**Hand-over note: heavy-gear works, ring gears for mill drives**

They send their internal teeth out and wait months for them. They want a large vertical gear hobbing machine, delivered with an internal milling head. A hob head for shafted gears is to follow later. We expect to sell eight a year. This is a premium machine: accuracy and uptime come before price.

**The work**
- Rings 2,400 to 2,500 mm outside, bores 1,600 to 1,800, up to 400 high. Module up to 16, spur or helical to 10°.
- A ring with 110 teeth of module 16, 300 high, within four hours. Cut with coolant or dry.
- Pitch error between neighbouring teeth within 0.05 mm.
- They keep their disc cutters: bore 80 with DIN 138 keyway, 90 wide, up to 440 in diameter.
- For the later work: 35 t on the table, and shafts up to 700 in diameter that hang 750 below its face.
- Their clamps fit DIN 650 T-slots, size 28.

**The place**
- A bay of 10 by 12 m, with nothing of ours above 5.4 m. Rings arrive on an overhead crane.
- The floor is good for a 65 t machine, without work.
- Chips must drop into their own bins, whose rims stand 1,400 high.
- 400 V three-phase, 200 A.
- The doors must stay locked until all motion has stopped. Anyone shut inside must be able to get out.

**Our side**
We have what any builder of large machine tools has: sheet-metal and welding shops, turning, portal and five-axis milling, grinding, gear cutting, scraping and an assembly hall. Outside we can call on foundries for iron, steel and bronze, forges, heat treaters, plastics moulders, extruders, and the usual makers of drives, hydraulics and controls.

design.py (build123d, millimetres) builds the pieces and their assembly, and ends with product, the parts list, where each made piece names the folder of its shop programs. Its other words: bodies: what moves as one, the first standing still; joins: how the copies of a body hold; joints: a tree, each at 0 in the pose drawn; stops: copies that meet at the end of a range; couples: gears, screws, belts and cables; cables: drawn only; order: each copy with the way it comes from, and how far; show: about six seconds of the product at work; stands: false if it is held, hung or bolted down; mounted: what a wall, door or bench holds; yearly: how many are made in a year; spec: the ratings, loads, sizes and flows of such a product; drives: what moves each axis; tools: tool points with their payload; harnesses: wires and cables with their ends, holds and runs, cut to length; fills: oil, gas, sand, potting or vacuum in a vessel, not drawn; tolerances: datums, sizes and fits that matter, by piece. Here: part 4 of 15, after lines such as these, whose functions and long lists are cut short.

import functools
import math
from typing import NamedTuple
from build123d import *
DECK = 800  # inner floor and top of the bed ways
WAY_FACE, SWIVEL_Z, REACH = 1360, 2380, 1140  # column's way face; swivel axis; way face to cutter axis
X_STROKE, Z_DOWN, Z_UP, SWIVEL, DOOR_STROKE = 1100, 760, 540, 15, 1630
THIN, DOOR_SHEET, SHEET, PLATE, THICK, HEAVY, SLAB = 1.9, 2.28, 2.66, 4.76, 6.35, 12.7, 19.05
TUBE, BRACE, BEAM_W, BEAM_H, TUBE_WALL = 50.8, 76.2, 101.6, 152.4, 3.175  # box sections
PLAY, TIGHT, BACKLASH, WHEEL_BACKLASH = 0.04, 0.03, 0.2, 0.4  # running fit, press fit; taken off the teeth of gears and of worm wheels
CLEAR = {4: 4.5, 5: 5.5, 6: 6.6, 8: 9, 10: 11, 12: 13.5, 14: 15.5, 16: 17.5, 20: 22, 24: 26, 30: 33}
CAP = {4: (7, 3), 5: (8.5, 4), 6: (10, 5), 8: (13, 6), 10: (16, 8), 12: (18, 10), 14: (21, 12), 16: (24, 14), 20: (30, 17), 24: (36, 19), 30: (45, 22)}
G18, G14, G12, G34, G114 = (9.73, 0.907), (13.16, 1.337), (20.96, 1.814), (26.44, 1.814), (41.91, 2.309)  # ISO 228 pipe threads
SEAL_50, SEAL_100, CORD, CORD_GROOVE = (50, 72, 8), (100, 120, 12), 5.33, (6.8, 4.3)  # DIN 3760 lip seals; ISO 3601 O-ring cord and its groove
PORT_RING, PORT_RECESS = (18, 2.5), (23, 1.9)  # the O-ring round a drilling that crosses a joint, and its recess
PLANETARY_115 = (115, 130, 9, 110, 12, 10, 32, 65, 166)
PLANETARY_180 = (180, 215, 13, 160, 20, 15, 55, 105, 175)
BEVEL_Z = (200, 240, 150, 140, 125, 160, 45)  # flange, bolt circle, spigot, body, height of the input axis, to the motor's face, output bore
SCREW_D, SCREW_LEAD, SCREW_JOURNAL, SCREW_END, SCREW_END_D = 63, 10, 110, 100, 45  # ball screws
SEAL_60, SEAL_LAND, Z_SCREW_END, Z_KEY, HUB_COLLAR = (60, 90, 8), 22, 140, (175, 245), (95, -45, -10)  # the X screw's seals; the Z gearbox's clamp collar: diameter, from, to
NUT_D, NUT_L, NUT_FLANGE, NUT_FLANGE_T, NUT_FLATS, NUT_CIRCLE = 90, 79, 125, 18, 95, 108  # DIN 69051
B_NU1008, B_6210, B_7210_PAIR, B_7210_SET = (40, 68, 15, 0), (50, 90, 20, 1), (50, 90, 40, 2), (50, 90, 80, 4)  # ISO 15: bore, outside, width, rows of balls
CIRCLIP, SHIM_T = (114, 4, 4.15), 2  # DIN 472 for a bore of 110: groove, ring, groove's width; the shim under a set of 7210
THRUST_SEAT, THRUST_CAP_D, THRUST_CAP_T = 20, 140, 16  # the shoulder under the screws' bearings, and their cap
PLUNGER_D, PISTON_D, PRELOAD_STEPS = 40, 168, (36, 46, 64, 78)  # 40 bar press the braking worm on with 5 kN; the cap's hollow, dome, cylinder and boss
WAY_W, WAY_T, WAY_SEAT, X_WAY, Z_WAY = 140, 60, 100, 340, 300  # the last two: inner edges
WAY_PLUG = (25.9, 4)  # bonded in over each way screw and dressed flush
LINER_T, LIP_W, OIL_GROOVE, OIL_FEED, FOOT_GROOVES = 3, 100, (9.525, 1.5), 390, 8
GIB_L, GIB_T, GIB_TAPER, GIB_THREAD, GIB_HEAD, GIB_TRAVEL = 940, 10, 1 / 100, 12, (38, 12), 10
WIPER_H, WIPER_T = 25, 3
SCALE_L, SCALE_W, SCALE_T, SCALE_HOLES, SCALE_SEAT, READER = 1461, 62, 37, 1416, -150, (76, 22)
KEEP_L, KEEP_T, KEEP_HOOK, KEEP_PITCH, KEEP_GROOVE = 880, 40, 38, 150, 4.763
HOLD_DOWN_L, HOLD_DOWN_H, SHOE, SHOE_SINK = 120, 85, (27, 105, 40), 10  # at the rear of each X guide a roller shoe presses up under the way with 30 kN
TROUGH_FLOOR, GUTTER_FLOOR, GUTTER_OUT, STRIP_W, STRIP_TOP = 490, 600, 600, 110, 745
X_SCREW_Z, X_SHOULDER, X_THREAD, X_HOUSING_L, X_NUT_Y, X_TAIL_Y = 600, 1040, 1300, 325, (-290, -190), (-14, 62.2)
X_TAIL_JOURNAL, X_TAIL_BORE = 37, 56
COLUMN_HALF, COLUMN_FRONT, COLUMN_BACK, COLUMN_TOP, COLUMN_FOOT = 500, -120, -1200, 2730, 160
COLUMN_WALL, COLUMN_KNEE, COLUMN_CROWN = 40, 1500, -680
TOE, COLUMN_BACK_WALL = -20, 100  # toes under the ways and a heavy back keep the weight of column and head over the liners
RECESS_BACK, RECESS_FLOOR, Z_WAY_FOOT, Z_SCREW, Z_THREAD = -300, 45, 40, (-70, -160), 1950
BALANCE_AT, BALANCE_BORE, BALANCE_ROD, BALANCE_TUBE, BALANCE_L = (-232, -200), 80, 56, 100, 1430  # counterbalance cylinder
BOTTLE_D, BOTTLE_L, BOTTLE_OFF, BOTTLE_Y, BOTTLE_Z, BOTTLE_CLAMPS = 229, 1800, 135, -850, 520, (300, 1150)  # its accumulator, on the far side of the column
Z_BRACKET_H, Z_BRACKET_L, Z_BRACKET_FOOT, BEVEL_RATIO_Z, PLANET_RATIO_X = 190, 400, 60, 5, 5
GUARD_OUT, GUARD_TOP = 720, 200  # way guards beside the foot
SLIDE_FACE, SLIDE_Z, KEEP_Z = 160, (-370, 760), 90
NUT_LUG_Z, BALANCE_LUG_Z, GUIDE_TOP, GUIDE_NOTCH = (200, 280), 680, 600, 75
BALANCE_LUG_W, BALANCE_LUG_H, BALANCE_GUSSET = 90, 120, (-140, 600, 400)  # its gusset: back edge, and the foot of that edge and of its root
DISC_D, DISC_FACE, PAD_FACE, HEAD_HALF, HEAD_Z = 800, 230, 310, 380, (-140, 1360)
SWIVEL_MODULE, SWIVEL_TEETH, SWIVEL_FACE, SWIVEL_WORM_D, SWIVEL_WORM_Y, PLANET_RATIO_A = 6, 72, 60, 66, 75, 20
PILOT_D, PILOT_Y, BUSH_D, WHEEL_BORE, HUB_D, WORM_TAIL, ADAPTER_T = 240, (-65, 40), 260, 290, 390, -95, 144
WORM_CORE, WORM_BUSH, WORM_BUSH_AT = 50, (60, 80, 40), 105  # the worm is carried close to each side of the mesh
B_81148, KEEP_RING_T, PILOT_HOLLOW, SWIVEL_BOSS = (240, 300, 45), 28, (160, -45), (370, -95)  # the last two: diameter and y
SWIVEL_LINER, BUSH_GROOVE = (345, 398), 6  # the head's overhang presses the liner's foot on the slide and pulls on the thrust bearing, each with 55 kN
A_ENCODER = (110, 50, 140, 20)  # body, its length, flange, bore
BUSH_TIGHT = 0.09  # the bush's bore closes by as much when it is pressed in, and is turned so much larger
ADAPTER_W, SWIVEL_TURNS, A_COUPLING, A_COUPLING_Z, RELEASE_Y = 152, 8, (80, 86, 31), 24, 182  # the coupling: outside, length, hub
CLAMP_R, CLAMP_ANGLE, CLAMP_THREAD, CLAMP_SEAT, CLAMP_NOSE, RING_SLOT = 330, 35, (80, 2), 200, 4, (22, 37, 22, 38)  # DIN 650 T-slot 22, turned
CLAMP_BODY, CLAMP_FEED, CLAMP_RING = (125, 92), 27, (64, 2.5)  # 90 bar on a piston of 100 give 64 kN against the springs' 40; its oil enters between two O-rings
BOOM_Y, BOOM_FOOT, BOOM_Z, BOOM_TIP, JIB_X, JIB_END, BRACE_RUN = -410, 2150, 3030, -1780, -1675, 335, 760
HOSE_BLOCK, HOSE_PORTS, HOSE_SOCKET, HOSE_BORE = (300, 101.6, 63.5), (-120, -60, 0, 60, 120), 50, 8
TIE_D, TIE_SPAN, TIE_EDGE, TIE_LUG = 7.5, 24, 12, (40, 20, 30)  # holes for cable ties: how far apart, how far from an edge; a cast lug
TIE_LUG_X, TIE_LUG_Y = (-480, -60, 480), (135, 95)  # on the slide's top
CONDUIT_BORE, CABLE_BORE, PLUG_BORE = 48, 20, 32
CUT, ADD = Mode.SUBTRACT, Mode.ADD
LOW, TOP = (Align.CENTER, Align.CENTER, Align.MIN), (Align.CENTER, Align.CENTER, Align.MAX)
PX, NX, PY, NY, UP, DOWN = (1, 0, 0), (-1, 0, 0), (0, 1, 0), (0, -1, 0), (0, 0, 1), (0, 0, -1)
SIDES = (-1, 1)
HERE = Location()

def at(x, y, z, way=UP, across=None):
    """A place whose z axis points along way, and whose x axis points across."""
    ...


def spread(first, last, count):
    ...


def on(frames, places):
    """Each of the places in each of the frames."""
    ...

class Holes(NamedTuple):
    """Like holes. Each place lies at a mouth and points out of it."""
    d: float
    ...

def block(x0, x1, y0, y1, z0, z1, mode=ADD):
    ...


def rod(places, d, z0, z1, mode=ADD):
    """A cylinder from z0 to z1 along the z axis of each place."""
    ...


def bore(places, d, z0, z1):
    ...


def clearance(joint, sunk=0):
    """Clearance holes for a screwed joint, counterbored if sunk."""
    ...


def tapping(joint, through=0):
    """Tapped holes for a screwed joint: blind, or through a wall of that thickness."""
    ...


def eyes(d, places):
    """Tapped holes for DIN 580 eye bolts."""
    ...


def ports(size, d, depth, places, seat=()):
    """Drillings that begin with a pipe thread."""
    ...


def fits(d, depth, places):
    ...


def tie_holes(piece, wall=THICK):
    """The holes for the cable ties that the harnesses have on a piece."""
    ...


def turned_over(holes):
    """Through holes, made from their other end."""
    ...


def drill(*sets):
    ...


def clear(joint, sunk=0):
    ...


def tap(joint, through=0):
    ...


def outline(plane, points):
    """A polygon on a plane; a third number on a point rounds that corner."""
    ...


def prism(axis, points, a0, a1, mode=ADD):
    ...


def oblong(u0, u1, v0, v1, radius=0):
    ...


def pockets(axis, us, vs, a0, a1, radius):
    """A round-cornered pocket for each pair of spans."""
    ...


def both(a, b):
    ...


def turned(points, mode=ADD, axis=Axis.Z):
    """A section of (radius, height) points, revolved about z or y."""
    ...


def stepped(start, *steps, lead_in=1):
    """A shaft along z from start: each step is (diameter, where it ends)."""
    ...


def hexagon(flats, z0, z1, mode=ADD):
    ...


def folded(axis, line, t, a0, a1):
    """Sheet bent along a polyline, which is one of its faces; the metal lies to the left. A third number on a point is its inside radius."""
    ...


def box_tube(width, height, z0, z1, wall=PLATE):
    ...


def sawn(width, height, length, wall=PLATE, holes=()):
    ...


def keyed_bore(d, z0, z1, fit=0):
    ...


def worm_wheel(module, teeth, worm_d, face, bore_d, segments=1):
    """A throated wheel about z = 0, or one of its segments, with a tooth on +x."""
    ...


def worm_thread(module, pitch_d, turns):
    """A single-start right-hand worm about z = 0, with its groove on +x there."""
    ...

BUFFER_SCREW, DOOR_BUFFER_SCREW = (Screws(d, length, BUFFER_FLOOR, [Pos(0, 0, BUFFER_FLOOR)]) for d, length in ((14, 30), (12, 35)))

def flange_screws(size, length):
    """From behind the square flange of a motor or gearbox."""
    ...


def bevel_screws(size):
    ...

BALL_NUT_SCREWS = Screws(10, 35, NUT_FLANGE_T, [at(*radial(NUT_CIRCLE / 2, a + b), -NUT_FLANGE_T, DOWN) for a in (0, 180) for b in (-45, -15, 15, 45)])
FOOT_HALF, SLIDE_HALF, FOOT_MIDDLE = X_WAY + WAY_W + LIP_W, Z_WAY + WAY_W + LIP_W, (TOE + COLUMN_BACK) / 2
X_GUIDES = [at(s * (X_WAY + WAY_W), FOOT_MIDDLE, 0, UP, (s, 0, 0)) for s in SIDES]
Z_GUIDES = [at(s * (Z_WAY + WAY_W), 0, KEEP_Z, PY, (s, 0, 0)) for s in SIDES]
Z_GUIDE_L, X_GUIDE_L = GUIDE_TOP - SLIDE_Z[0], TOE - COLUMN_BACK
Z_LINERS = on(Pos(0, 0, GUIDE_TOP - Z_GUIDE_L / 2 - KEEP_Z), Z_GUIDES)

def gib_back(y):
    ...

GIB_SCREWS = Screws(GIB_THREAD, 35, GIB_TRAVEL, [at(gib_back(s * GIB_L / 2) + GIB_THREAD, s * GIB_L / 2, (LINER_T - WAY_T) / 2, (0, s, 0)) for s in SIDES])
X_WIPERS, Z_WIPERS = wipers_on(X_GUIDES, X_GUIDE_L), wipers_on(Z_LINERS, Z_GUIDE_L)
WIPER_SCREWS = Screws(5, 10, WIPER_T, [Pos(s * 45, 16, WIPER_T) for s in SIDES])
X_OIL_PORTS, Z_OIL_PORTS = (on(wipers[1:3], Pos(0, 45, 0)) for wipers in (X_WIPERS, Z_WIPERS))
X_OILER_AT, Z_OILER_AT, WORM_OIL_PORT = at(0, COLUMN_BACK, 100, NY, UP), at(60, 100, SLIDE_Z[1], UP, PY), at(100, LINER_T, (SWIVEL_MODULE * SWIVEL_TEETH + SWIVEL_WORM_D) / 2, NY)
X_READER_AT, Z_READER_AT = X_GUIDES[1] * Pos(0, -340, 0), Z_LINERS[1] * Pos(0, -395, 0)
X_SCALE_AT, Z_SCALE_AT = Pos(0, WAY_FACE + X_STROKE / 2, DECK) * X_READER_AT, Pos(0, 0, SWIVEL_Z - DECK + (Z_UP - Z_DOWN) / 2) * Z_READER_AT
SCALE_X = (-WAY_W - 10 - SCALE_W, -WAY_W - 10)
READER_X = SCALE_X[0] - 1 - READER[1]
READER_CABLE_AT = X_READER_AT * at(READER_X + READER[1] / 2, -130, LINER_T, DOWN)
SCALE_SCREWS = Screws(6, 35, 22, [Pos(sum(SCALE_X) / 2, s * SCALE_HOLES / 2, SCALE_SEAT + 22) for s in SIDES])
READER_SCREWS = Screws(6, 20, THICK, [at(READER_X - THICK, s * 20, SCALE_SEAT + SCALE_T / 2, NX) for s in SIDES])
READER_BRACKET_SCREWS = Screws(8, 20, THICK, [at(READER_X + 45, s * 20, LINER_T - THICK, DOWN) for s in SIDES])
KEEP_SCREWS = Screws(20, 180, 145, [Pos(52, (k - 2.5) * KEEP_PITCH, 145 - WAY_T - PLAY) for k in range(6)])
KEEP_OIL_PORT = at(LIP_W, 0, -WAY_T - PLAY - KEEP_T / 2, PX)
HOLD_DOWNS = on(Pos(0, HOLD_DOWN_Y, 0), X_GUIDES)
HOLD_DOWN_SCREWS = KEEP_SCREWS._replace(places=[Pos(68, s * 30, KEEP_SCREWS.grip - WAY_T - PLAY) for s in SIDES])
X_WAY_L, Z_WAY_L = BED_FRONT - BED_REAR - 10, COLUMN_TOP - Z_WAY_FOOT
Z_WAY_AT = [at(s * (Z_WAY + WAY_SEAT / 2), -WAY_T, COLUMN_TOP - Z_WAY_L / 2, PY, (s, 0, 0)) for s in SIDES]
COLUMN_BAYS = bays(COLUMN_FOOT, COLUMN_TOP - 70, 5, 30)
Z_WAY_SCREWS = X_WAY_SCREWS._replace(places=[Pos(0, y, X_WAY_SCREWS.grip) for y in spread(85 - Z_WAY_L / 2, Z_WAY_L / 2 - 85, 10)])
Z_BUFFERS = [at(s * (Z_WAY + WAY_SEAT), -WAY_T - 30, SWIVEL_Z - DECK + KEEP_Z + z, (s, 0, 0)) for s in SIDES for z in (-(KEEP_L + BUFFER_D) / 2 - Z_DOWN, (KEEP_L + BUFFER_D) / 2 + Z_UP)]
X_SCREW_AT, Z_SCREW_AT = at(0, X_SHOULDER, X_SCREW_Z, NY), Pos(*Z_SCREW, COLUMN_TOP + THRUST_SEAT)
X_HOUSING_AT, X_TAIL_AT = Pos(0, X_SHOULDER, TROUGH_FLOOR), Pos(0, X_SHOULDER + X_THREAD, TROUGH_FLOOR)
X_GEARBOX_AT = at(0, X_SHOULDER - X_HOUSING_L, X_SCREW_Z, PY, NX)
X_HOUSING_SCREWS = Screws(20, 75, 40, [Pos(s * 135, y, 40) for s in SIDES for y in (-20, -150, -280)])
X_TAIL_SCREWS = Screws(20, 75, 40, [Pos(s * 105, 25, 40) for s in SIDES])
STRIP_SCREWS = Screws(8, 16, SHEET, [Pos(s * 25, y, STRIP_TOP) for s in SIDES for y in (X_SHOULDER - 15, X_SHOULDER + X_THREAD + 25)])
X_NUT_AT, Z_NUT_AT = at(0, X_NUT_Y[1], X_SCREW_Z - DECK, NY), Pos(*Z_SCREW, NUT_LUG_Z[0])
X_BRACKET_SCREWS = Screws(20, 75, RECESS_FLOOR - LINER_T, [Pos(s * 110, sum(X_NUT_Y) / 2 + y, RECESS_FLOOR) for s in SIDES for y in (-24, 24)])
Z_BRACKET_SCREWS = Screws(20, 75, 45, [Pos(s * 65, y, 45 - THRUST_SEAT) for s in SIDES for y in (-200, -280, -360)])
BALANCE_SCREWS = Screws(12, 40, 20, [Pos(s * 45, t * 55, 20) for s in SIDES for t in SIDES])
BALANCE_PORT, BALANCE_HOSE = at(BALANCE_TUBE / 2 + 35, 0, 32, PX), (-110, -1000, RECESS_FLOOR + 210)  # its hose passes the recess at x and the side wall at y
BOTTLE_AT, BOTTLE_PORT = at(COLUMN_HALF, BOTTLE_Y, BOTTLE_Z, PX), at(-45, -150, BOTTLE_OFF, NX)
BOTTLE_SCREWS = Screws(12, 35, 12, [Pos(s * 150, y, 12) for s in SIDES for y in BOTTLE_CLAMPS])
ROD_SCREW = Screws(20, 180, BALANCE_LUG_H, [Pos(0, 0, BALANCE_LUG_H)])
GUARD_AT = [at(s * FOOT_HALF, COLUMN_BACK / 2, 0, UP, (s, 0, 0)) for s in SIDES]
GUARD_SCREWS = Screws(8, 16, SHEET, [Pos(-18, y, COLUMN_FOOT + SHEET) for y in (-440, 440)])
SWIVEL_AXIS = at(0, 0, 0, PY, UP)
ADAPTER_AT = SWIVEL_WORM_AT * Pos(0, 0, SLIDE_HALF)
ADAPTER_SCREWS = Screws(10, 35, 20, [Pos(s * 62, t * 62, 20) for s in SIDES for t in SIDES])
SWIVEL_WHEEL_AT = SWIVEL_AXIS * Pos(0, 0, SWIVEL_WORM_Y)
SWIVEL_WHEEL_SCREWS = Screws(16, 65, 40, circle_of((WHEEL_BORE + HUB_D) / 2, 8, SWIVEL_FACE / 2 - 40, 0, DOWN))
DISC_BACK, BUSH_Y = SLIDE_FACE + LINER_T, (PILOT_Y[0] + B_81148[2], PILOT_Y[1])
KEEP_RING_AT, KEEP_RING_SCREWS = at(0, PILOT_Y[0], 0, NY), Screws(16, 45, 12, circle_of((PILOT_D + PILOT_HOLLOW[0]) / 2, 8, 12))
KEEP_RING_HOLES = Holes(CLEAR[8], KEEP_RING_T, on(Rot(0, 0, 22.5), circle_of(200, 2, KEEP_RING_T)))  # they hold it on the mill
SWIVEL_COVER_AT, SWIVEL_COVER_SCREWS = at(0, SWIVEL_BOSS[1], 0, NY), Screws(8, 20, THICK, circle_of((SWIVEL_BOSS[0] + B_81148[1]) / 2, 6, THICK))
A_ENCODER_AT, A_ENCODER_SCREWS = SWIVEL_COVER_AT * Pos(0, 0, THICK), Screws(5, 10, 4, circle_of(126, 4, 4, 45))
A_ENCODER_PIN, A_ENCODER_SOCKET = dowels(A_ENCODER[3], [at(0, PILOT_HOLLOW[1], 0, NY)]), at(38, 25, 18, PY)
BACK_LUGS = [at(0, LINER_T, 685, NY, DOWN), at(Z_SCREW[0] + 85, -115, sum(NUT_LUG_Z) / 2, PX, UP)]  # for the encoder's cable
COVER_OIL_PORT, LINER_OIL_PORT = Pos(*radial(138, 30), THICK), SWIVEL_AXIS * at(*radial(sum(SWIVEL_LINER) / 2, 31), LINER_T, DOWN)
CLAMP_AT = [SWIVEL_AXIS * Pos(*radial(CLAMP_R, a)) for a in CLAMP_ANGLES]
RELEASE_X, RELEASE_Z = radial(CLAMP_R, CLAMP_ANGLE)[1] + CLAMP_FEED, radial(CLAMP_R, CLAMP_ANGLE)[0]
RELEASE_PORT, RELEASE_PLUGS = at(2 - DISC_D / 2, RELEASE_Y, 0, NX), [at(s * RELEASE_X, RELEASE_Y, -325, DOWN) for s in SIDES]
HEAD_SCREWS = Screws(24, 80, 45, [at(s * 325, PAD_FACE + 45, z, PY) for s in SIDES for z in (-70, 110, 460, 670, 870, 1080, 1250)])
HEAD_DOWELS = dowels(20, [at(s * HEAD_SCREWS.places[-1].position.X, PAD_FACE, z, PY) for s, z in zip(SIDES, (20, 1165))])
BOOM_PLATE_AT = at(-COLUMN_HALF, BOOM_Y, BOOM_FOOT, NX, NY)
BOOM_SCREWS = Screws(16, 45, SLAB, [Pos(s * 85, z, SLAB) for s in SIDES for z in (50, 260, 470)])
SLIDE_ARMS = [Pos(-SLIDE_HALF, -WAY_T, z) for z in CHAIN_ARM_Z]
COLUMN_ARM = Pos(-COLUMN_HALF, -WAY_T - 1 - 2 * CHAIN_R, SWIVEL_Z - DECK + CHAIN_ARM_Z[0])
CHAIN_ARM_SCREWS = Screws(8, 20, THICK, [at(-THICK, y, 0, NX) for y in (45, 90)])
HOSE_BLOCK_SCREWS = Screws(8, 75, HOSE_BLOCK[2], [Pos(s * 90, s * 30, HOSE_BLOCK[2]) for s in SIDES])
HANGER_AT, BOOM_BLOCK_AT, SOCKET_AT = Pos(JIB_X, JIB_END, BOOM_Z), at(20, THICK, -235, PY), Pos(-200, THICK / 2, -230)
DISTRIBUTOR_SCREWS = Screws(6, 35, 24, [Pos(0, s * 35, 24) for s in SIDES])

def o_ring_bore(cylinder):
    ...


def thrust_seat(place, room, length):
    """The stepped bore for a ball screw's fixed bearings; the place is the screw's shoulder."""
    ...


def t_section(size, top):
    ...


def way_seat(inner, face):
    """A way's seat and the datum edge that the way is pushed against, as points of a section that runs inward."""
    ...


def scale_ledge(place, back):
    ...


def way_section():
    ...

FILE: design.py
def make_column_way():
    with BuildPart() as way:
        prism("Y", way_section(), -Z_WAY_L / 2, Z_WAY_L / 2)
        clear(Z_WAY_SCREWS, WAY_T)
    return way.part


def make_way_plug():
    with BuildPart() as plug:
        rod(HERE, WAY_PLUG[0], 0, WAY_PLUG[1])
    return plug.part


def oil_grooves(count=6):
    """The two ends of each groove in a face liner: one along it, and so many across."""
    reach = OIL_FEED * (count - 1) / 5
    return [((-WAY_W / 2, -reach), (-WAY_W / 2, reach))] + [((24 - WAY_W, y), (-24, y)) for y in spread(-reach, reach, count)]


def groove_liner(lines, wide, z0):
    with BuildSketch(Plane.XY.offset(z0)) as grooves:
        for a, b in lines:
            SlotCenterPoint((Vector(a) + Vector(b)) / 2, b, wide)
    extrude(grooves.sketch, amount=OIL_GROOVE[1], dir=UP, mode=CUT)


def way_liner(guide_length, grooves):
    with BuildPart() as liner:
        block(5 - WAY_W, -5, 5 - guide_length / 2, guide_length / 2 - 5, 0, LINER_T)
        groove_liner(grooves, OIL_GROOVE[0], 0)
        bore([Pos(*end) for end in oil_grooves()[0]], 6, 0, LINER_T)
    return liner.part


def make_face_liner():
    return way_liner(Z_GUIDE_L, oil_grooves())


def make_foot_liner():
    return way_liner(X_GUIDE_L, oil_grooves(FOOT_GROOVES))


def make_side_liner():
    with BuildPart() as liner:
        block(PLAY / 2, LINER_T, -GIB_L / 2, GIB_L / 2, 5 - WAY_T, -5)
    return liner.part


def keep_plate_holes():
    feed = Holes(4, KEEP_T / 2 - LINER_T, [Pos(-KEEP_HOOK / 2, 0, -WAY_T - PLAY - LINER_T)])
    return [turned_over(tapping(KEEP_SCREWS, KEEP_T)), ports(G18, 6, LIP_W + KEEP_HOOK / 2 + 4, [KEEP_OIL_PORT]), feed]


def make_keep_plate():
    """Its seat is ground at assembly to give the running play over the glued liners."""
    seat = -WAY_T - PLAY
    with BuildPart() as plate:
        block(-KEEP_HOOK, LIP_W, -KEEP_L / 2, KEEP_L / 2, seat - KEEP_T, seat)
        block(-KEEP_HOOK, LINER_T, -KEEP_L / 2, KEEP_L / 2, seat - LINER_T, seat, CUT)
        drill(*keep_plate_holes())
    return plate.part


def keep_grooves():
    """One groove along a keep liner. Its ends turn out to the way's edge, where the oil goes on to the side liner."""
    return [((-KEEP_HOOK / 2, -OIL_FEED), (-KEEP_HOOK / 2, OIL_FEED))] + [((-KEEP_HOOK / 2, s * OIL_FEED), (0, s * OIL_FEED)) for s in SIDES]


def make_keep_liner():
    with BuildPart() as liner:
        block(-KEEP_HOOK, 0, 5 - KEEP_L / 2, KEEP_L / 2 - 5, 0, LINER_T)
        groove_liner(keep_grooves(), KEEP_GROOVE, LINER_T - OIL_GROOVE[1])
        bore(Pos(-KEEP_HOOK / 2, 0), 4, 0, LINER_T)
    return liner.part


def shoe_outline(play=0):
    wide, long = SHOE[0] / 2 + play, SHOE[1] / 2 + play
    return oblong(-KEEP_HOOK / 2 - wide, wide - KEEP_HOOK / 2, -long, long, 8 + play)

def make_hold_down_block():
    """As its screws draw it up to the column's lip, it loads the springs of the roller shoe in its pocket."""
    seat, floor = -WAY_T - PLAY, -WAY_T - SHOE[2]
    with BuildPart() as hold_down:
        block(-KEEP_HOOK, LIP_W, -HOLD_DOWN_L / 2, HOLD_DOWN_L / 2, seat - HOLD_DOWN_H, seat)
        block(-KEEP_HOOK, LINER_T, -HOLD_DOWN_L / 2, HOLD_DOWN_L / 2, floor + SHOE_SINK, seat, CUT)
        prism("Z", shoe_outline(0.1), floor, seat, CUT)
        tap(HOLD_DOWN_SCREWS)
    return hold_down.part


def make_roller_shoe():
    wide, long, high = SHOE
    with BuildPart() as shoe:
        prism("Z", shoe_outline(), -WAY_T - high, -WAY_T - 18)  # spring pad
        prism("X", oblong(4 - long / 2, long / 2 - 4, -WAY_T - 19, -WAY_T, 9), 3 - (KEEP_HOOK + wide) / 2, (wide - KEEP_HOOK) / 2 - 3)
    return shoe.part


def gib_outline(length, face=LINER_T):
    return [(face, -length / 2), (gib_back(-length / 2), -length / 2), (gib_back(length / 2), length / 2), (face, length / 2)]


def make_taper_gib():
    with BuildPart() as gib:
        prism("Z", gib_outline(GIB_L), -WAY_T - PLAY, LINER_T - 0.2)
    return gib.part


def make_gib_screw():
    """One at each end of a gib: their heads shift it, and lock it between them."""
    with BuildPart() as screw:
        stepped(-GIB_SCREWS.length, (GIB_THREAD, 0), GIB_HEAD)
        hexagon(CAP[GIB_THREAD][1], GIB_HEAD[1] - 6, GIB_HEAD[1], CUT)
        bore(HERE, CAP[GIB_THREAD][1] - 0.1, GIB_HEAD[1] - 8, GIB_HEAD[1])  # chip room
    return screw.part


def guide_holes(guides, length, wipers, oil_ports, reader):
    """What a pair of guides has: the gib's screws, the wipers' screws, the oil ways to the liners and the screws of the reader's bracket."""
    inset = (length - GIB_L) / 2 + GIB_TRAVEL
    feeds = [guide * at(-WAY_W / 2, s * OIL_FEED, LINER_T, DOWN) for guide, s in zip(guides, (1, -1))]
    return [tapping(GIB_SCREWS.on(guides[1]))._replace(seat=(GIB_HEAD[0] + 2, inset)), tapping(WIPER_SCREWS.on(wipers)), ports(G18, 8, length / 2 - OIL_FEED + 6, oil_ports),
            Holes(6, 44, feeds), tapping(READER_BRACKET_SCREWS.on(reader))]


def make_way_wiper():
    with BuildPart() as wiper:
        prism("X", [(2, 0), (WIPER_H, 0), (WIPER_H, WIPER_T), (8, WIPER_T), (0, 6.5), (0, 5.5)], -WAY_W / 2, WAY_W / 2)
        clear(WIPER_SCREWS)
    return wiper.part


def make_linear_scale():
    (near, far), top = SCALE_X, SCALE_SEAT + SCALE_T
    with BuildPart() as scale_case:
        prism("Y", [(near, SCALE_SEAT), (far, SCALE_SEAT), (far, top - 4), (far - 4, top), (near, top)], -SCALE_L / 2, SCALE_L / 2)
        block(near, near + 4, 25 - SCALE_L / 2, SCALE_L / 2 - 25, SCALE_SEAT + 15, top - 15, CUT)  # sealing lips
        fixed_end, free_end = SCALE_SCREWS.places
        clear(SCALE_SCREWS._replace(places=[fixed_end]), SCALE_T - SCALE_SCREWS.grip)
        for wide, deep in ((CLEAR[SCALE_SCREWS.d], -SCALE_SCREWS.grip), (CAP[SCALE_SCREWS.d][0] + 2, SCALE_T)):  # one end is slotted, so that the case can grow
            with BuildSketch(Plane(free_end)):
                SlotCenterToCenter(4, wide, rotation=90)
            extrude(amount=deep, mode=CUT)
    return scale_case.part


def make_scale_reader():
    with BuildPart() as reader:
        block(READER_X, READER_X + READER[1], -READER[0] / 2, READER[0] / 2, SCALE_SEAT + 2, SCALE_SEAT + SCALE_T - 2)
        block(READER_X, SCALE_X[0] + 3.9, -20, 20, SCALE_SEAT + 15, SCALE_SEAT + SCALE_T - 15)  # the blade between the lips
        tap(READER_SCREWS)
    return reader.part


def make_reader_bracket():
    with BuildPart() as bracket:
        folded("Y", [(READER_X + 62, LINER_T), (READER_X - THICK, LINER_T), (READER_X - THICK, SCALE_SEAT + 2)], THICK, -READER[0] / 2, READER[0] / 2)
        clear(READER_SCREWS)
        clear(READER_BRACKET_SCREWS)
    return bracket.part


X_AXIS_H, STRIP_POST = X_SCREW_Z - TROUGH_FLOOR, STRIP_TOP - SHEET - TROUGH_FLOOR


def x_drive_housing_casting():
    with BuildPart() as housing:
        prism("Y", [(-170, 0), (170, 0), (170, 40), (100, 40, 10), (100, X_AXIS_H + 100, 10), (-100, X_AXIS_H + 100, 10), (-100, 40, 10), (-170, 40)], -X_HOUSING_L, THRUST_SEAT)
        block(-45, 45, -45, THRUST_SEAT, X_AXIS_H, STRIP_POST)
        pockets("Z", [(-50, 50)], [(-285, -135)], X_AXIS_H, X_AXIS_H + 100, 15)  # to tighten the coupling
    return housing.part


def x_drive_housing_holes():
    strip = STRIP_SCREWS._replace(places=STRIP_SCREWS.places[::2])
    return [*thrust_seat(at(0, 0, X_AXIS_H, NY), PLANETARY_180[3], X_HOUSING_L), fits(*SEAL_60[1:], at(0, THRUST_SEAT, X_AXIS_H, PY)), clearance(X_HOUSING_SCREWS), eyes(12, [Pos(0, -62, X_AXIS_H + 100)]),
            tapping(flange_screws(PLANETARY_180, 35).on(X_GEARBOX_AT).seen_from(X_HOUSING_AT)), tapping(strip.seen_from(X_HOUSING_AT))]


def make_x_drive_housing():
    with BuildPart() as housing:
        add(x_drive_housing_casting())
        drill(*x_drive_housing_holes())
    return housing.part


def x_tail_block_outline():
    half = [(135, 0), (135, 40), (70, 40, 12), (70, 170), (45, 205, 12), (45, STRIP_POST)]
    return half + [(-p[0], *p[1:]) for p in half[::-1]]


def x_tail_block_holes():
    strip = STRIP_SCREWS._replace(places=STRIP_SCREWS.places[1::2])
    return [fits(B_6210[1], X_TAIL_BORE, at(0, X_TAIL_Y[0], X_AXIS_H, NY)), clearance(X_TAIL_SCREWS), tapping(strip.seen_from(X_TAIL_AT))]  # the outer ring floats in a blind bore


def make_x_tail_block():
    with BuildPart() as tail:
        prism("Y", x_tail_block_outline(), *X_TAIL_Y)
        drill(*x_tail_block_holes())
    return tail.part


def make_screw_cover():
    with BuildPart() as cover:
        folded("Y", [(STRIP_W / 2, -35), (STRIP_W / 2, 0), (-STRIP_W / 2, 0), (-STRIP_W / 2, -35)], SHEET, 25 - X_HOUSING_L, X_THREAD + 110)
        clear(STRIP_SCREWS.seen_from(Pos(0, X_SHOULDER, STRIP_TOP)))
    return cover.part


def make_x_coupling():
    with BuildPart() as coupling:
        stepped(0, (124, 50), (112, 100), (124, 150))
        bore(HERE, SCREW_END_D, 80, 150)
        keyed_bore(PLANETARY_180[6], 0, 80)
    return coupling.part


def x_nut_bracket_outline():
    """The screw cover passes through its fork."""
    low = X_SCREW_Z - DECK - 80
    return [(-150, LINER_T), (-150, low + 70), (-80, low), (80, low), (150, low + 70), (150, LINER_T), (68, LINER_T), (68, -105, 18), (-68, -105, 18), (-68, LINER_T)]


def x_nut_bracket_holes():
    return [fits(NUT_D, X_NUT_Y[1] - X_NUT_Y[0], X_NUT_AT * Rot(180, 0, 0)), tapping(BALL_NUT_SCREWS.on(X_NUT_AT)), tapping(X_BRACKET_SCREWS)]


def make_x_nut_bracket():
    with BuildPart() as bracket:
        prism("Y", x_nut_bracket_outline(), *X_NUT_Y)
        drill(*x_nut_bracket_holes())
    return bracket.part


def gib_room(guide, length):
    add(guide * Solid.extrude(outline(Plane.XY.offset(LINER_T), gib_outline(length)).face(), (0, 0, -2 * WAY_T)), mode=CUT)


def column_casting():
    inner, wall = COLUMN_HALF - COLUMN_WALL, COLUMN_WALL
    back = lambda z: COLUMN_BACK + COLUMN_BACK_WALL + max(0, z - COLUMN_KNEE) * (COLUMN_CROWN - COLUMN_BACK) / (COLUMN_TOP - COLUMN_KNEE)
    with BuildPart() as column:
        prism("X", [(COLUMN_FRONT, LINER_T), (COLUMN_FRONT, COLUMN_TOP), (COLUMN_CROWN, COLUMN_TOP), (COLUMN_BACK, COLUMN_KNEE), (COLUMN_BACK, LINER_T)], -COLUMN_HALF, COLUMN_HALF)
        fillet([e for e in column.edges() if abs(e.center().X) > 1 and COLUMN_FOOT < e.center().Z < COLUMN_TOP - 1], 20)
        for z0, z1 in COLUMN_BAYS:  # cored rooms between the ribs
            knee = [(back(COLUMN_KNEE), COLUMN_KNEE)] if z0 < COLUMN_KNEE < z1 else []
            prism("X", [(COLUMN_FRONT - wall, z0, 15), (COLUMN_FRONT - wall, z1, 15), (back(z1), z1, 15), *knee, (back(z0), z0, 15)], -inner, inner, CUT)
        block(-Z_WAY - wall, Z_WAY + wall, RECESS_BACK - wall, COLUMN_FRONT, LINER_T, COLUMN_TOP)
        pockets("Z", [(-330, 330)], [(COLUMN_CROWN - 90, RECESS_BACK - 110)], COLUMN_FOOT + 1, COLUMN_BAYS[-1][0] + 1, 60)  # through the ribs
        pockets("Y", [(-200, 200)], [(z0 + 100, z1 - 100) for z0, z1 in COLUMN_BAYS[:4]], COLUMN_BACK, COLUMN_CROWN - 100, 60)  # core openings
        block(-FOOT_HALF, FOOT_HALF, COLUMN_BACK, COLUMN_FRONT, LINER_T, COLUMN_FOOT)
        for x0, x1 in both(Z_WAY, FOOT_HALF):
            block(x0, x1, COLUMN_FRONT, TOE, LINER_T, Z_WAY_FOOT)
        pockets("Z", [(-300, 300)], [(COLUMN_CROWN, RECESS_BACK - 80)], 60, COLUMN_FOOT, 40)
        for x0, x1 in both(X_WAY + WAY_W + LINER_T, FOOT_HALF):
            block(x0, x1, COLUMN_BACK, TOE, -WAY_T - PLAY, LINER_T)
        gib_room(X_GUIDES[1], X_GUIDE_L)
        for s in SIDES:
            prism("Z", [(s * x, y) for x, y in [(Z_WAY, COLUMN_FRONT), (Z_WAY + WAY_SEAT, COLUMN_FRONT), *way_seat(Z_WAY, -WAY_T)]], Z_WAY_FOOT, COLUMN_TOP)
        pockets("Z", [(-Z_WAY, Z_WAY)], [(RECESS_BACK, 100)], RECESS_FLOOR, COLUMN_TOP, 15)
        scale_ledge(Z_SCALE_AT, SCALE_SEAT - wall)
        x, y, z = BALANCE_HOSE
        bore([at(x, RECESS_BACK, z, PY), at(-COLUMN_HALF, y, z, NX), at(COLUMN_HALF, y, z, PX)], 60, -wall, 0)
    return column.part


def column_holes():
    joints = (Z_WAY_SCREWS.on(Z_WAY_AT), Z_BRACKET_SCREWS.on(Z_SCREW_AT), BUFFER_SCREW.on(Z_BUFFERS), GUARD_SCREWS.on(GUARD_AT), CHAIN_ARM_SCREWS.on(COLUMN_ARM), DISTRIBUTOR_SCREWS.on(X_OILER_AT), SCALE_SCREWS.on(Z_SCALE_AT), BOTTLE_SCREWS.on(BOTTLE_AT))
    from_behind = (clearance(X_BRACKET_SCREWS), tapping(BALANCE_SCREWS.on(Pos(*BALANCE_AT, RECESS_FLOOR)), RECESS_FLOOR - LINER_T))
    through_lips = [clearance(joint, COLUMN_FOOT + WAY_T + PLAY - joint.grip) for joint in (KEEP_SCREWS.on(X_GUIDES), HOLD_DOWN_SCREWS.on(HOLD_DOWNS))]
    return [*through_lips, *map(turned_over, from_behind), *map(tapping, joints), tapping(BOOM_SCREWS.on(BOOM_PLATE_AT), COLUMN_WALL),
            *guide_holes(X_GUIDES, X_GUIDE_L, X_WIPERS, X_OIL_PORTS, X_READER_AT), Holes(PLUG_BORE, COLUMN_FOOT + 15, [READER_CABLE_AT]), eyes(30, [Pos(s * 400, y, COLUMN_TOP) for s in SIDES for y in (COLUMN_FRONT - 110, COLUMN_CROWN + 90)])]


def make_column():
    with BuildPart() as column:
        add(column_casting())
        drill(*column_holes())
    return column.part


def make_way_guard():
    out = GUARD_OUT - FOOT_HALF
    with BuildPart() as guard:
        folded("Y", [(out, 8), (out, GUARD_TOP), (8, GUARD_TOP), (8, COLUMN_FOOT + SHEET), (-30, COLUMN_FOOT + SHEET)], SHEET, COLUMN_BACK / 2, -COLUMN_BACK / 2)
        clear(GUARD_SCREWS)
        drill(tie_holes("Way guard"))
    return guard.part


def make_way_guard_end():
    with BuildPart() as end:
        prism("Y", oblong(8, GUARD_OUT - FOOT_HALF, 8, GUARD_TOP, 5), -SHEET / 2, SHEET / 2)
    return end.part


def z_bearing_bracket_casting():
    top, half = Z_BRACKET_H - THRUST_SEAT, BEVEL_Z[0] / 2
    with BuildPart() as bracket:
        prism("X", [(half, -THRUST_SEAT), (half, top), (-half, top), (-170, Z_BRACKET_FOOT - THRUST_SEAT), (-Z_BRACKET_L, Z_BRACKET_FOOT - THRUST_SEAT), (-Z_BRACKET_L, -THRUST_SEAT)], -half, half)
        prism("X", [(-half, top), (-Z_BRACKET_L, 70), (-Z_BRACKET_L, 0), (-half, 0)], -30, 30)  # rib
        pockets("X", [(-50, 50)], [(top + HUB_COLLAR[1] - 8, top + HUB_COLLAR[2] - 6)], -half, half, 10)  # to tighten the gearbox's clamp collar
    return bracket.part


def z_bearing_bracket_holes():
    top = Z_BRACKET_H - THRUST_SEAT
    return [*thrust_seat(HERE, BEVEL_Z[2], top), clearance(Z_BRACKET_SCREWS, Z_BRACKET_FOOT - Z_BRACKET_SCREWS.grip), tapping(bevel_screws(BEVEL_Z).on(Pos(0, 0, top)))]


def make_z_bearing_bracket():
    with BuildPart() as bracket:
        add(z_bearing_bracket_casting())
        drill(*z_bearing_bracket_holes())
    return bracket.part


def make_counterbalance_barrel():
    with BuildPart() as barrel:
        block(-58, 58, -68, 68, 0, BALANCE_SCREWS.grip)
        rod(HERE, BALANCE_TUBE, 0, BALANCE_L)
        with Locations(BALANCE_PORT):  # hose burst valve
            Box(45, 44, 50, align=TOP)
        drill(ports(G12, 14, 60, [BALANCE_PORT]))
        bore(HERE, BALANCE_BORE + 0.1, 25, BALANCE_L - 45)
        bore(HERE, BALANCE_ROD + 0.1, 25, BALANCE_L)
        clear(BALANCE_SCREWS)
    return barrel.part


def make_counterbalance_rod():
    length = SWIVEL_Z - Z_DOWN + BALANCE_LUG_Z - DECK - RECESS_FLOOR - 35
    with BuildPart() as ram:
        stepped(-length, (BALANCE_BORE, 40 - length), (BALANCE_ROD, 0))
        tap(ROD_SCREW)
    return ram.part


def make_balance_accumulator():
    """Charged to 78 bar, it takes the cylinder's 6.5 L between 86 and 107 bar."""
    axis, (_, port, _) = at(0, 0, BOTTLE_OFF, PY), BOTTLE_PORT.position
    with BuildPart() as bottle:
        rod(axis, BOTTLE_D, 0, BOTTLE_L)
        fillet(bottle.edges().filter_by(GeomType.CIRCLE), 75)
        rod(axis, 60, port, BOTTLE_L + 60)  # oil and gas valves
        block(-45, 45, port - 50, port + 50, BOTTLE_OFF - 45, BOTTLE_OFF + 45)  # safety block
        rod(Pos(0, port, BOTTLE_OFF), 34, 0, 110)
        for y in BOTTLE_CLAMPS:
            rod(axis, BOTTLE_D + 12, y - 20, y + 20)
            block(-70, 70, y - 20, y + 20, 0, BOTTLE_OFF)
            block(-170, 170, y - 20, y + 20, 0, BOTTLE_SCREWS.grip)
        bore(BOTTLE_PORT, 14, -30, 0)
        clear(BOTTLE_SCREWS)
    return bottle.part


def axial_slide_casting():
    with BuildPart() as slide:
        block(-SLIDE_HALF, SLIDE_HALF, LINER_T, SLIDE_FACE, *SLIDE_Z)
        for x0, x1 in both(Z_WAY + WAY_W + LINER_T, SLIDE_HALF):
            block(x0, x1, -WAY_T - PLAY, LINER_T, SLIDE_Z[0], GUIDE_TOP)
        for x0, x1 in both(Z_WAY - 10, SLIDE_HALF):
            block(x0, x1, LINER_T, GUIDE_NOTCH, GUIDE_TOP, SLIDE_Z[1], CUT)
        gib_room(Z_LINERS[1], Z_GUIDE_L)
        rod(SWIVEL_AXIS, *SWIVEL_BOSS, LINER_T)
        rod(SWIVEL_AXIS, DISC_D, SLIDE_FACE - 60, SLIDE_FACE)  # carries the liner's foot
        prism("Z", oblong(Z_SCREW[0] - 85, Z_SCREW[0] + 85, Z_SCREW[1] - 80, 40, 25), *NUT_LUG_Z)
        (x, y), (edge, knee, root), half, top = BALANCE_AT, BALANCE_GUSSET, BALANCE_LUG_W / 2, BALANCE_LUG_Z + BALANCE_LUG_H
        prism("X", [(y - half, BALANCE_LUG_Z), (edge, BALANCE_LUG_Z, 8), (edge, knee, 40), (LINER_T, root), (LINER_T, SLIDE_Z[1]), (-WAY_T, top, 40), (y - half, top, 10)], x - half, x + half)
        with Locations(*[(x, y, SLIDE_Z[1]) for x in TIE_LUG_X for y in TIE_LUG_Y]):
            Box(*TIE_LUG, align=LOW)
        with Locations(*BACK_LUGS):
            Box(*TIE_LUG, align=LOW)
        pockets("Y", both(20, 170), [(340, 660)], LINER_T, SLIDE_FACE - 65, 30)
    return slide.part


def ring_slot():
    return [(CLAMP_R + u, y) for u, y in t_section(RING_SLOT, SLIDE_FACE)]


def axial_slide_holes():
    front, tail = SWIVEL_AXIS * Pos(0, 0, SLIDE_FACE), SLIDE_HALF - WORM_TAIL
    worm = [(B_7210_PAIR[1], B_7210_PAIR[2] + SHIM_T), (WORM_BUSH[1] + 3, SLIDE_HALF - WORM_BUSH_AT - WORM_BUSH[2]), (WORM_BUSH[1] - 2 * TIGHT, tail),
            (B_NU1008[1] - TIGHT, tail + B_NU1008[2]), (B_NU1008[1] - 10, tail + B_NU1008[2] + 5)]  # the tail bearing sits in N7
    joints = (BALL_NUT_SCREWS.on(Z_NUT_AT), ADAPTER_SCREWS.on(ADAPTER_AT), CHAIN_ARM_SCREWS.on(SLIDE_ARMS), DISTRIBUTOR_SCREWS.on(Z_OILER_AT), SWIVEL_COVER_SCREWS.on(SWIVEL_COVER_AT))
    lug_holes = Holes(TIE_D, TIE_LUG_Y[0] - TIE_LUG_Y[1] + TIE_LUG[1], [at(x, TIE_LUG_Y[0] + TIE_LUG[1] / 2, SLIDE_Z[1] + TIE_LUG[2] - TIE_EDGE, PY) for x in TIE_LUG_X])
    back_lug_holes = Holes(TIE_D, TIE_LUG[1], on(BACK_LUGS, at(0, TIE_LUG[1] / 2, TIE_LUG[2] - TIE_EDGE, PY)))
    return [fits(SWIVEL_MODULE * (SWIVEL_TEETH + 4), SLIDE_FACE - PILOT_Y[1], front), fits(BUSH_D, SLIDE_FACE - SWIVEL_BOSS[1], front), *[fits(d, depth, ADAPTER_AT) for d, depth in worm],
            fits(RING_SLOT[1] + 5, RING_SLOT[3], front * Pos(CLAMP_R, 0)),  # lets the T-bolts in
            fits(B_81148[1], BUSH_Y[0] - SWIVEL_BOSS[1], SWIVEL_COVER_AT), ports(G18, 8, SLIDE_FACE - LINER_T, [LINER_OIL_PORT]),
            fits(NUT_D, NUT_LUG_Z[1] - NUT_LUG_Z[0], Z_NUT_AT * Rot(180, 0, 0)), clearance(KEEP_SCREWS.on(Z_GUIDES), SLIDE_FACE + WAY_T + PLAY - KEEP_SCREWS.grip),
            clearance(ROD_SCREW.on(Pos(*BALANCE_AT, BALANCE_LUG_Z))), *map(tapping, joints), *guide_holes(Z_LINERS, Z_GUIDE_L, Z_WIPERS, Z_OIL_PORTS, Z_READER_AT),
            ports(G18, 6, 40, [WORM_OIL_PORT]), lug_holes, back_lug_holes, eyes(24, [Pos(s * 230, 100, SLIDE_Z[1]) for s in SIDES])]


def make_axial_slide():
    with BuildPart() as slide:
        add(axial_slide_casting())
        turned(ring_slot(), CUT, Axis.Y)
        drill(*axial_slide_holes())
    return slide.part


def make_swivel_bush():
    """The oil that fills the thrust bearing's room runs on through its groove."""
    with BuildPart() as bush:
        turned(oblong((PILOT_D + BUSH_TIGHT) / 2, (BUSH_D + BUSH_TIGHT) / 2, *BUSH_Y))
        chamfer(bush.edges().filter_by(GeomType.CIRCLE), 1)
        block(0, PILOT_D / 2 + OIL_GROOVE[1], -BUSH_GROOVE / 2, BUSH_GROOVE / 2, *BUSH_Y, CUT)
    return bush.part


def make_swivel_liner():
    middle, (wide, deep) = sum(SWIVEL_LINER) / 2, OIL_GROOVE
    with BuildPart() as liner:
        turned(oblong(*SWIVEL_LINER, 0, LINER_T))
        turned(oblong(middle - wide / 2, middle + wide / 2, 0, deep), CUT)
    return liner.part


def make_housing_washer(d, outside, height):
    with BuildPart() as washer:
        turned(oblong(d / 2 + 1.5, outside / 2, 0.7 * height, height))
    return washer.part


def make_shaft_washer(d, outside, height):
    with BuildPart() as washer:
        turned(oblong(d / 2, outside / 2 - 1.5, 0, 0.3 * height))
        turned(oblong(d / 2 + 6, outside / 2 - 6, 0, 0.7 * height))  # the caged rollers
    return washer.part


def swivel_keep_ring_section():
    return oblong(PILOT_HOLLOW[0] / 2 - 10, B_81148[1] / 2 - 5, 0, KEEP_RING_T)


def make_swivel_keep_ring():
    """Its seat is fitted at assembly, so that it draws thrust bearing and liner up by 0.02."""
    with BuildPart() as ring:
        turned(swivel_keep_ring_section())
        clear(KEEP_RING_SCREWS, KEEP_RING_T)
        drill(KEEP_RING_HOLES)
    return ring.part


def make_swivel_cover():
    with BuildPart() as cover:
        turned(oblong(A_ENCODER[0] / 2 + 0.5, SWIVEL_BOSS[0] / 2 - 5, 0, THICK))
        clear(SWIVEL_COVER_SCREWS)
        tap(A_ENCODER_SCREWS.on(Pos(0, 0, THICK)), THICK)
        bore(COVER_OIL_PORT, G18[0], -THICK, 0)
    return cover.part


def make_swivel_encoder_case():
    body, length, flange, pin = A_ENCODER
    with BuildPart() as case:
        stepped(-length, (body, 0), (flange, A_ENCODER_SCREWS.grip))
        rod(Pos(A_ENCODER_SOCKET.position.X, 0), 20, 0, 28)
        rod(A_ENCODER_SOCKET, 12, -25, 0)
        bore(HERE, 2 * pin + 0.1, -length, A_ENCODER_SCREWS.grip)
        clear(A_ENCODER_SCREWS)
    return case.part


def make_swivel_encoder_shaft():
    """A hollow shaft, clamped by a ring nut that is turned from behind."""
    _, length, _, pin = A_ENCODER
    with BuildPart() as shaft:
        turned(oblong(pin / 2, pin, -length, A_ENCODER_SCREWS.grip))
        block(-pin, pin, -2, 2, 0, A_ENCODER_SCREWS.grip, CUT)
    return shaft.part


def swivel_hub():
    """The turned back of the swivel plate: pilot, the wheel's seat, and the face for the liner."""
    seat = SWIVEL_WORM_Y + SWIVEL_FACE / 2
    return [(PILOT_HOLLOW[0] / 2 - 10, PILOT_Y[0]), (PILOT_D / 2 - 2, PILOT_Y[0]), (PILOT_D / 2 - PLAY, PILOT_Y[0] + 4), (PILOT_D / 2 - PLAY, seat - SWIVEL_FACE), (WHEEL_BORE / 2 - 2, seat - SWIVEL_FACE),
            (WHEEL_BORE / 2 - PLAY, seat - SWIVEL_FACE + 2), (WHEEL_BORE / 2 - PLAY, seat), (HUB_D / 2, seat), (HUB_D / 2, DISC_BACK), (DISC_D / 2, DISC_BACK)]


def swivel_plate_casting():
    with BuildPart() as plate:
        turned([*swivel_hub(), (DISC_D / 2, DISC_FACE - 3), (DISC_D / 2 - 3, DISC_FACE), (0, DISC_FACE), (0, PILOT_Y[0])], axis=Axis.Y)
        turned([(25, PILOT_Y[0]), (PILOT_HOLLOW[0] / 2 - 5, PILOT_Y[0]), (PILOT_HOLLOW[0] / 2 - 5, SLIDE_FACE - 5, 20), (25, SLIDE_FACE - 5, 20)], CUT, Axis.Y)  # round the encoder's post
        prism("Y", oblong(-HEAD_HALF, HEAD_HALF, *HEAD_Z, 15), DISC_FACE - 10, PAD_FACE)
        prism("X", [(DISC_FACE, HEAD_Z[0] - 80), (PAD_FACE, HEAD_Z[0]), (DISC_FACE, HEAD_Z[0])], -300, 300)  # chip shed
        prism("Y", [(-HEAD_HALF - 50, -30, 60), (-HEAD_HALF, HEAD_Z[0] + 30), (HEAD_HALF, HEAD_Z[0] + 30), (HEAD_HALF + 50, -30, 60), (HEAD_HALF + 50, 480), (HEAD_HALF, 560), (-HEAD_HALF, 560), (-HEAD_HALF - 50, 480)], DISC_FACE - 10, PAD_FACE)
    return plate.part

def swivel_plate_holes():
    """The release oil comes in at the rim, crosses the disc and runs up and down two drillings to the floors of the four clamps' seats."""
    seats = Holes(CLAMP_THREAD[0] - CLAMP_THREAD[1], DISC_FACE - CLAMP_SEAT, on(CLAMP_AT, Pos(0, 0, DISC_FACE)), (*CLAMP_THREAD, DISC_FACE - CLAMP_SEAT - CLAMP_NOSE), (CLAMP_BODY[0] + 5, PAD_FACE - DISC_FACE))
    release = [ports(G14, 10, DISC_D / 2 + RELEASE_X + 5, [RELEASE_PORT], seat=(24, 2)), ports(G14, 8, RELEASE_Z - RELEASE_PLUGS[0].position.Z + 6, RELEASE_PLUGS, seat=(20, 20)),
               Holes(6, CLAMP_SEAT - RELEASE_Y, [at(s * RELEASE_X, CLAMP_SEAT, t * RELEASE_Z, PY) for s in SIDES for t in SIDES])]
    return [seats, Holes(CLEAR[20], CLAMP_SEAT - DISC_BACK, on(CLAMP_AT, Pos(0, 0, CLAMP_SEAT))), *release, tapping(SWIVEL_WHEEL_SCREWS.on(SWIVEL_WHEEL_AT)), tapping(HEAD_SCREWS), HEAD_DOWELS,
            fits(PILOT_HOLLOW[0], PILOT_HOLLOW[1] - PILOT_Y[0], KEEP_RING_AT), A_ENCODER_PIN, tapping(KEEP_RING_SCREWS.on(KEEP_RING_AT)),
            eyes(20, [at(0, DISC_FACE, -CLAMP_R, PY)]), eyes(24, [Pos(0, (DISC_FACE + PAD_FACE) / 2 - 5, HEAD_Z[1])])]


def make_swivel_plate():
    with BuildPart() as plate:
        add(swivel_plate_casting())
        drill(*swivel_plate_holes())
    return plate.part


def make_swivel_wheel():
    with BuildPart() as wheel:
        worm_wheel(SWIVEL_MODULE, SWIVEL_TEETH, SWIVEL_WORM_D, SWIVEL_FACE, WHEEL_BORE)
        clear(SWIVEL_WHEEL_SCREWS, SWIVEL_FACE)
    return wheel.part


def swivel_worm_core():
    stepped(WORM_TAIL - B_NU1008[2], (B_NU1008[0], WORM_TAIL), (WORM_CORE, WORM_BUSH_AT - 5), (WORM_BUSH[0] - PLAY, WORM_BUSH_AT + WORM_BUSH[2] + 5), (WORM_BUSH[0] - 2, SLIDE_HALF - B_7210_PAIR[2]),
            (B_7210_PAIR[0], SLIDE_HALF + 22), (PLANETARY_115[6], SLIDE_HALF + A_COUPLING_Z + A_COUPLING[2]))


def make_swivel_worm():
    with BuildPart() as worm:
        worm_thread(SWIVEL_MODULE, SWIVEL_WORM_D, SWIVEL_TURNS)
        swivel_worm_core()
    return worm.part


def make_worm_bush():
    with BuildPart() as bush:
        turned(oblong(WORM_BUSH[0] / 2, WORM_BUSH[1] / 2, 0, WORM_BUSH[2]))
        chamfer(bush.edges().filter_by(GeomType.CIRCLE), 1)
    return bush.part


def make_a_coupling():
    outside, length, hub = A_COUPLING
    with BuildPart() as coupling:
        stepped(0, (outside, hub), (outside - 4, length - hub), (outside, length))
        bore(HERE, PLANETARY_115[6], 0, hub + 1)
        keyed_bore(PLANETARY_115[6], length - hub - 1, length)
    return coupling.part


def swivel_drive_flange_section(rim):
    barrel, flange, bore_r = ADAPTER_W / 2 - 3, ADAPTER_SCREWS.grip, PLANETARY_115[3] / 2  # the gearbox's spigot sits in H7
    return [(B_7210_PAIR[1] / 2 - 5, 0), (rim, 0), (rim, flange), (barrel, flange), (barrel, ADAPTER_T), (bore_r + 1, ADAPTER_T), (bore_r, ADAPTER_T - 1), (bore_r, 20), (B_7210_PAIR[1] / 2 - 5, 20)]


def swivel_drive_flange_holes():
    hubs = [A_COUPLING_Z + A_COUPLING[2] - 10, A_COUPLING_Z + A_COUPLING[1] - A_COUPLING[2] + 10]
    return [clearance(ADAPTER_SCREWS), tapping(flange_screws(PLANETARY_115, 25).on(at(0, 0, ADAPTER_T, DOWN))), Holes(16, 22, [at(ADAPTER_W / 2 - 3, 0, z, PX) for z in hubs])]  # the last: to tighten the coupling


def make_swivel_drive_flange():
    with BuildPart() as flange:
        turned(swivel_drive_flange_section(ADAPTER_W))
        prism("Z", oblong(-ADAPTER_W / 2, ADAPTER_W / 2, -ADAPTER_W / 2, ADAPTER_W / 2, 14), 0, ADAPTER_T, Mode.INTERSECT)
        drill(*swivel_drive_flange_holes())
    return flange.part


def make_swivel_t_bolt():
    """Drawn clamped: the springs pull its head against the roof of the slide's ring slot."""
    roof, tip = SLIDE_FACE - RING_SLOT[2], DISC_FACE + 22
    with BuildPart() as bolt:
        stepped(roof - 14, (34, roof), (20, tip))
        hexagon(10, tip - 8, tip, CUT)
        bore(HERE, 9.9, tip - 10, tip)  # chip room
    return bolt.part


def make_swivel_clamp():
    """Its spigot screws down on the seat's floor. The oil enters by a ring channel between the grooves of two O-rings."""
    (body, top), inner, outer = CLAMP_BODY, (o_ring_bore(PLUNGER_D) + CORD) / 2, sum(CLAMP_RING) / 2
    with BuildPart() as clamp:
        stepped(0, (CLAMP_THREAD[0] - 3, CLAMP_NOSE + 1), (CLAMP_THREAD[0], DISC_FACE - CLAMP_SEAT + 2), (body, top))
        hexagon(55, top, top + 14)
        for radius, wide, deep in ((inner, *CORD_GROOVE), (CLAMP_FEED, 5, 3), (outer, 3.3, PORT_RECESS[1])):
            turned(oblong(radius - wide / 2, radius + wide / 2, 0, deep), CUT)
        bore(Pos(CLAMP_FEED, 0), 4, 0, 45)
        bore(HERE, 20, 0, top + 14)
    return clamp.part


def make_boom_plate():
    with BuildPart() as plate:
        prism("Z", oblong(-115, 115, 0, 520, 10), 0, SLAB)
        clear(BOOM_SCREWS)
    return plate.part


def make_boom_post():
    return sawn(BEAM_W, BEAM_W, BOOM_Z - BOOM_FOOT, holes=[tie_holes("Boom post")])


def make_boom_beam():
    return sawn(BEAM_W, BEAM_H, -COLUMN_HALF - BOOM_TIP, holes=[tie_holes("Boom beam")])


def make_boom_brace():
    length = BRACE_RUN * math.sqrt(2)
    with BuildPart() as brace:
        box_tube(BRACE, BRACE, -BRACE, length + BRACE)
        prism("X", [(-BRACE, BRACE), (BRACE, -BRACE), (BRACE, length + BRACE), (-BRACE, length - BRACE)], -BRACE, BRACE, Mode.INTERSECT)  # mitres
    return brace.part


def make_boom_jib():
    return sawn(BEAM_W, BEAM_H, JIB_END - BOOM_Y - BEAM_W / 2, holes=[tie_holes("Boom jib")])


def make_boom_hanger():
    edge = SOCKET_AT.position.X + HOSE_SOCKET / 2
    with BuildPart() as hanger:
        prism("Y", [(-125, BEAM_H + 8, 5), (125, BEAM_H + 8, 5), (125, 0, 5), (45, 0, 5), (45, -170, 5), (235, -170, 5), (235, -300, 5),
                    (edge, -300, 5), (edge, -170, 5), (-45, -170, 5), (-45, 0, 5), (-125, 0, 5)], 0, THICK)
        tap(HOSE_BLOCK_SCREWS.on(BOOM_BLOCK_AT), THICK)
        bore([at(s * 110, 0, z, PY) for s in SIDES for z in (30, BEAM_H - 30)], 11, 0, THICK)
        drill(tie_holes("Boom hanger"))
    return hanger.part
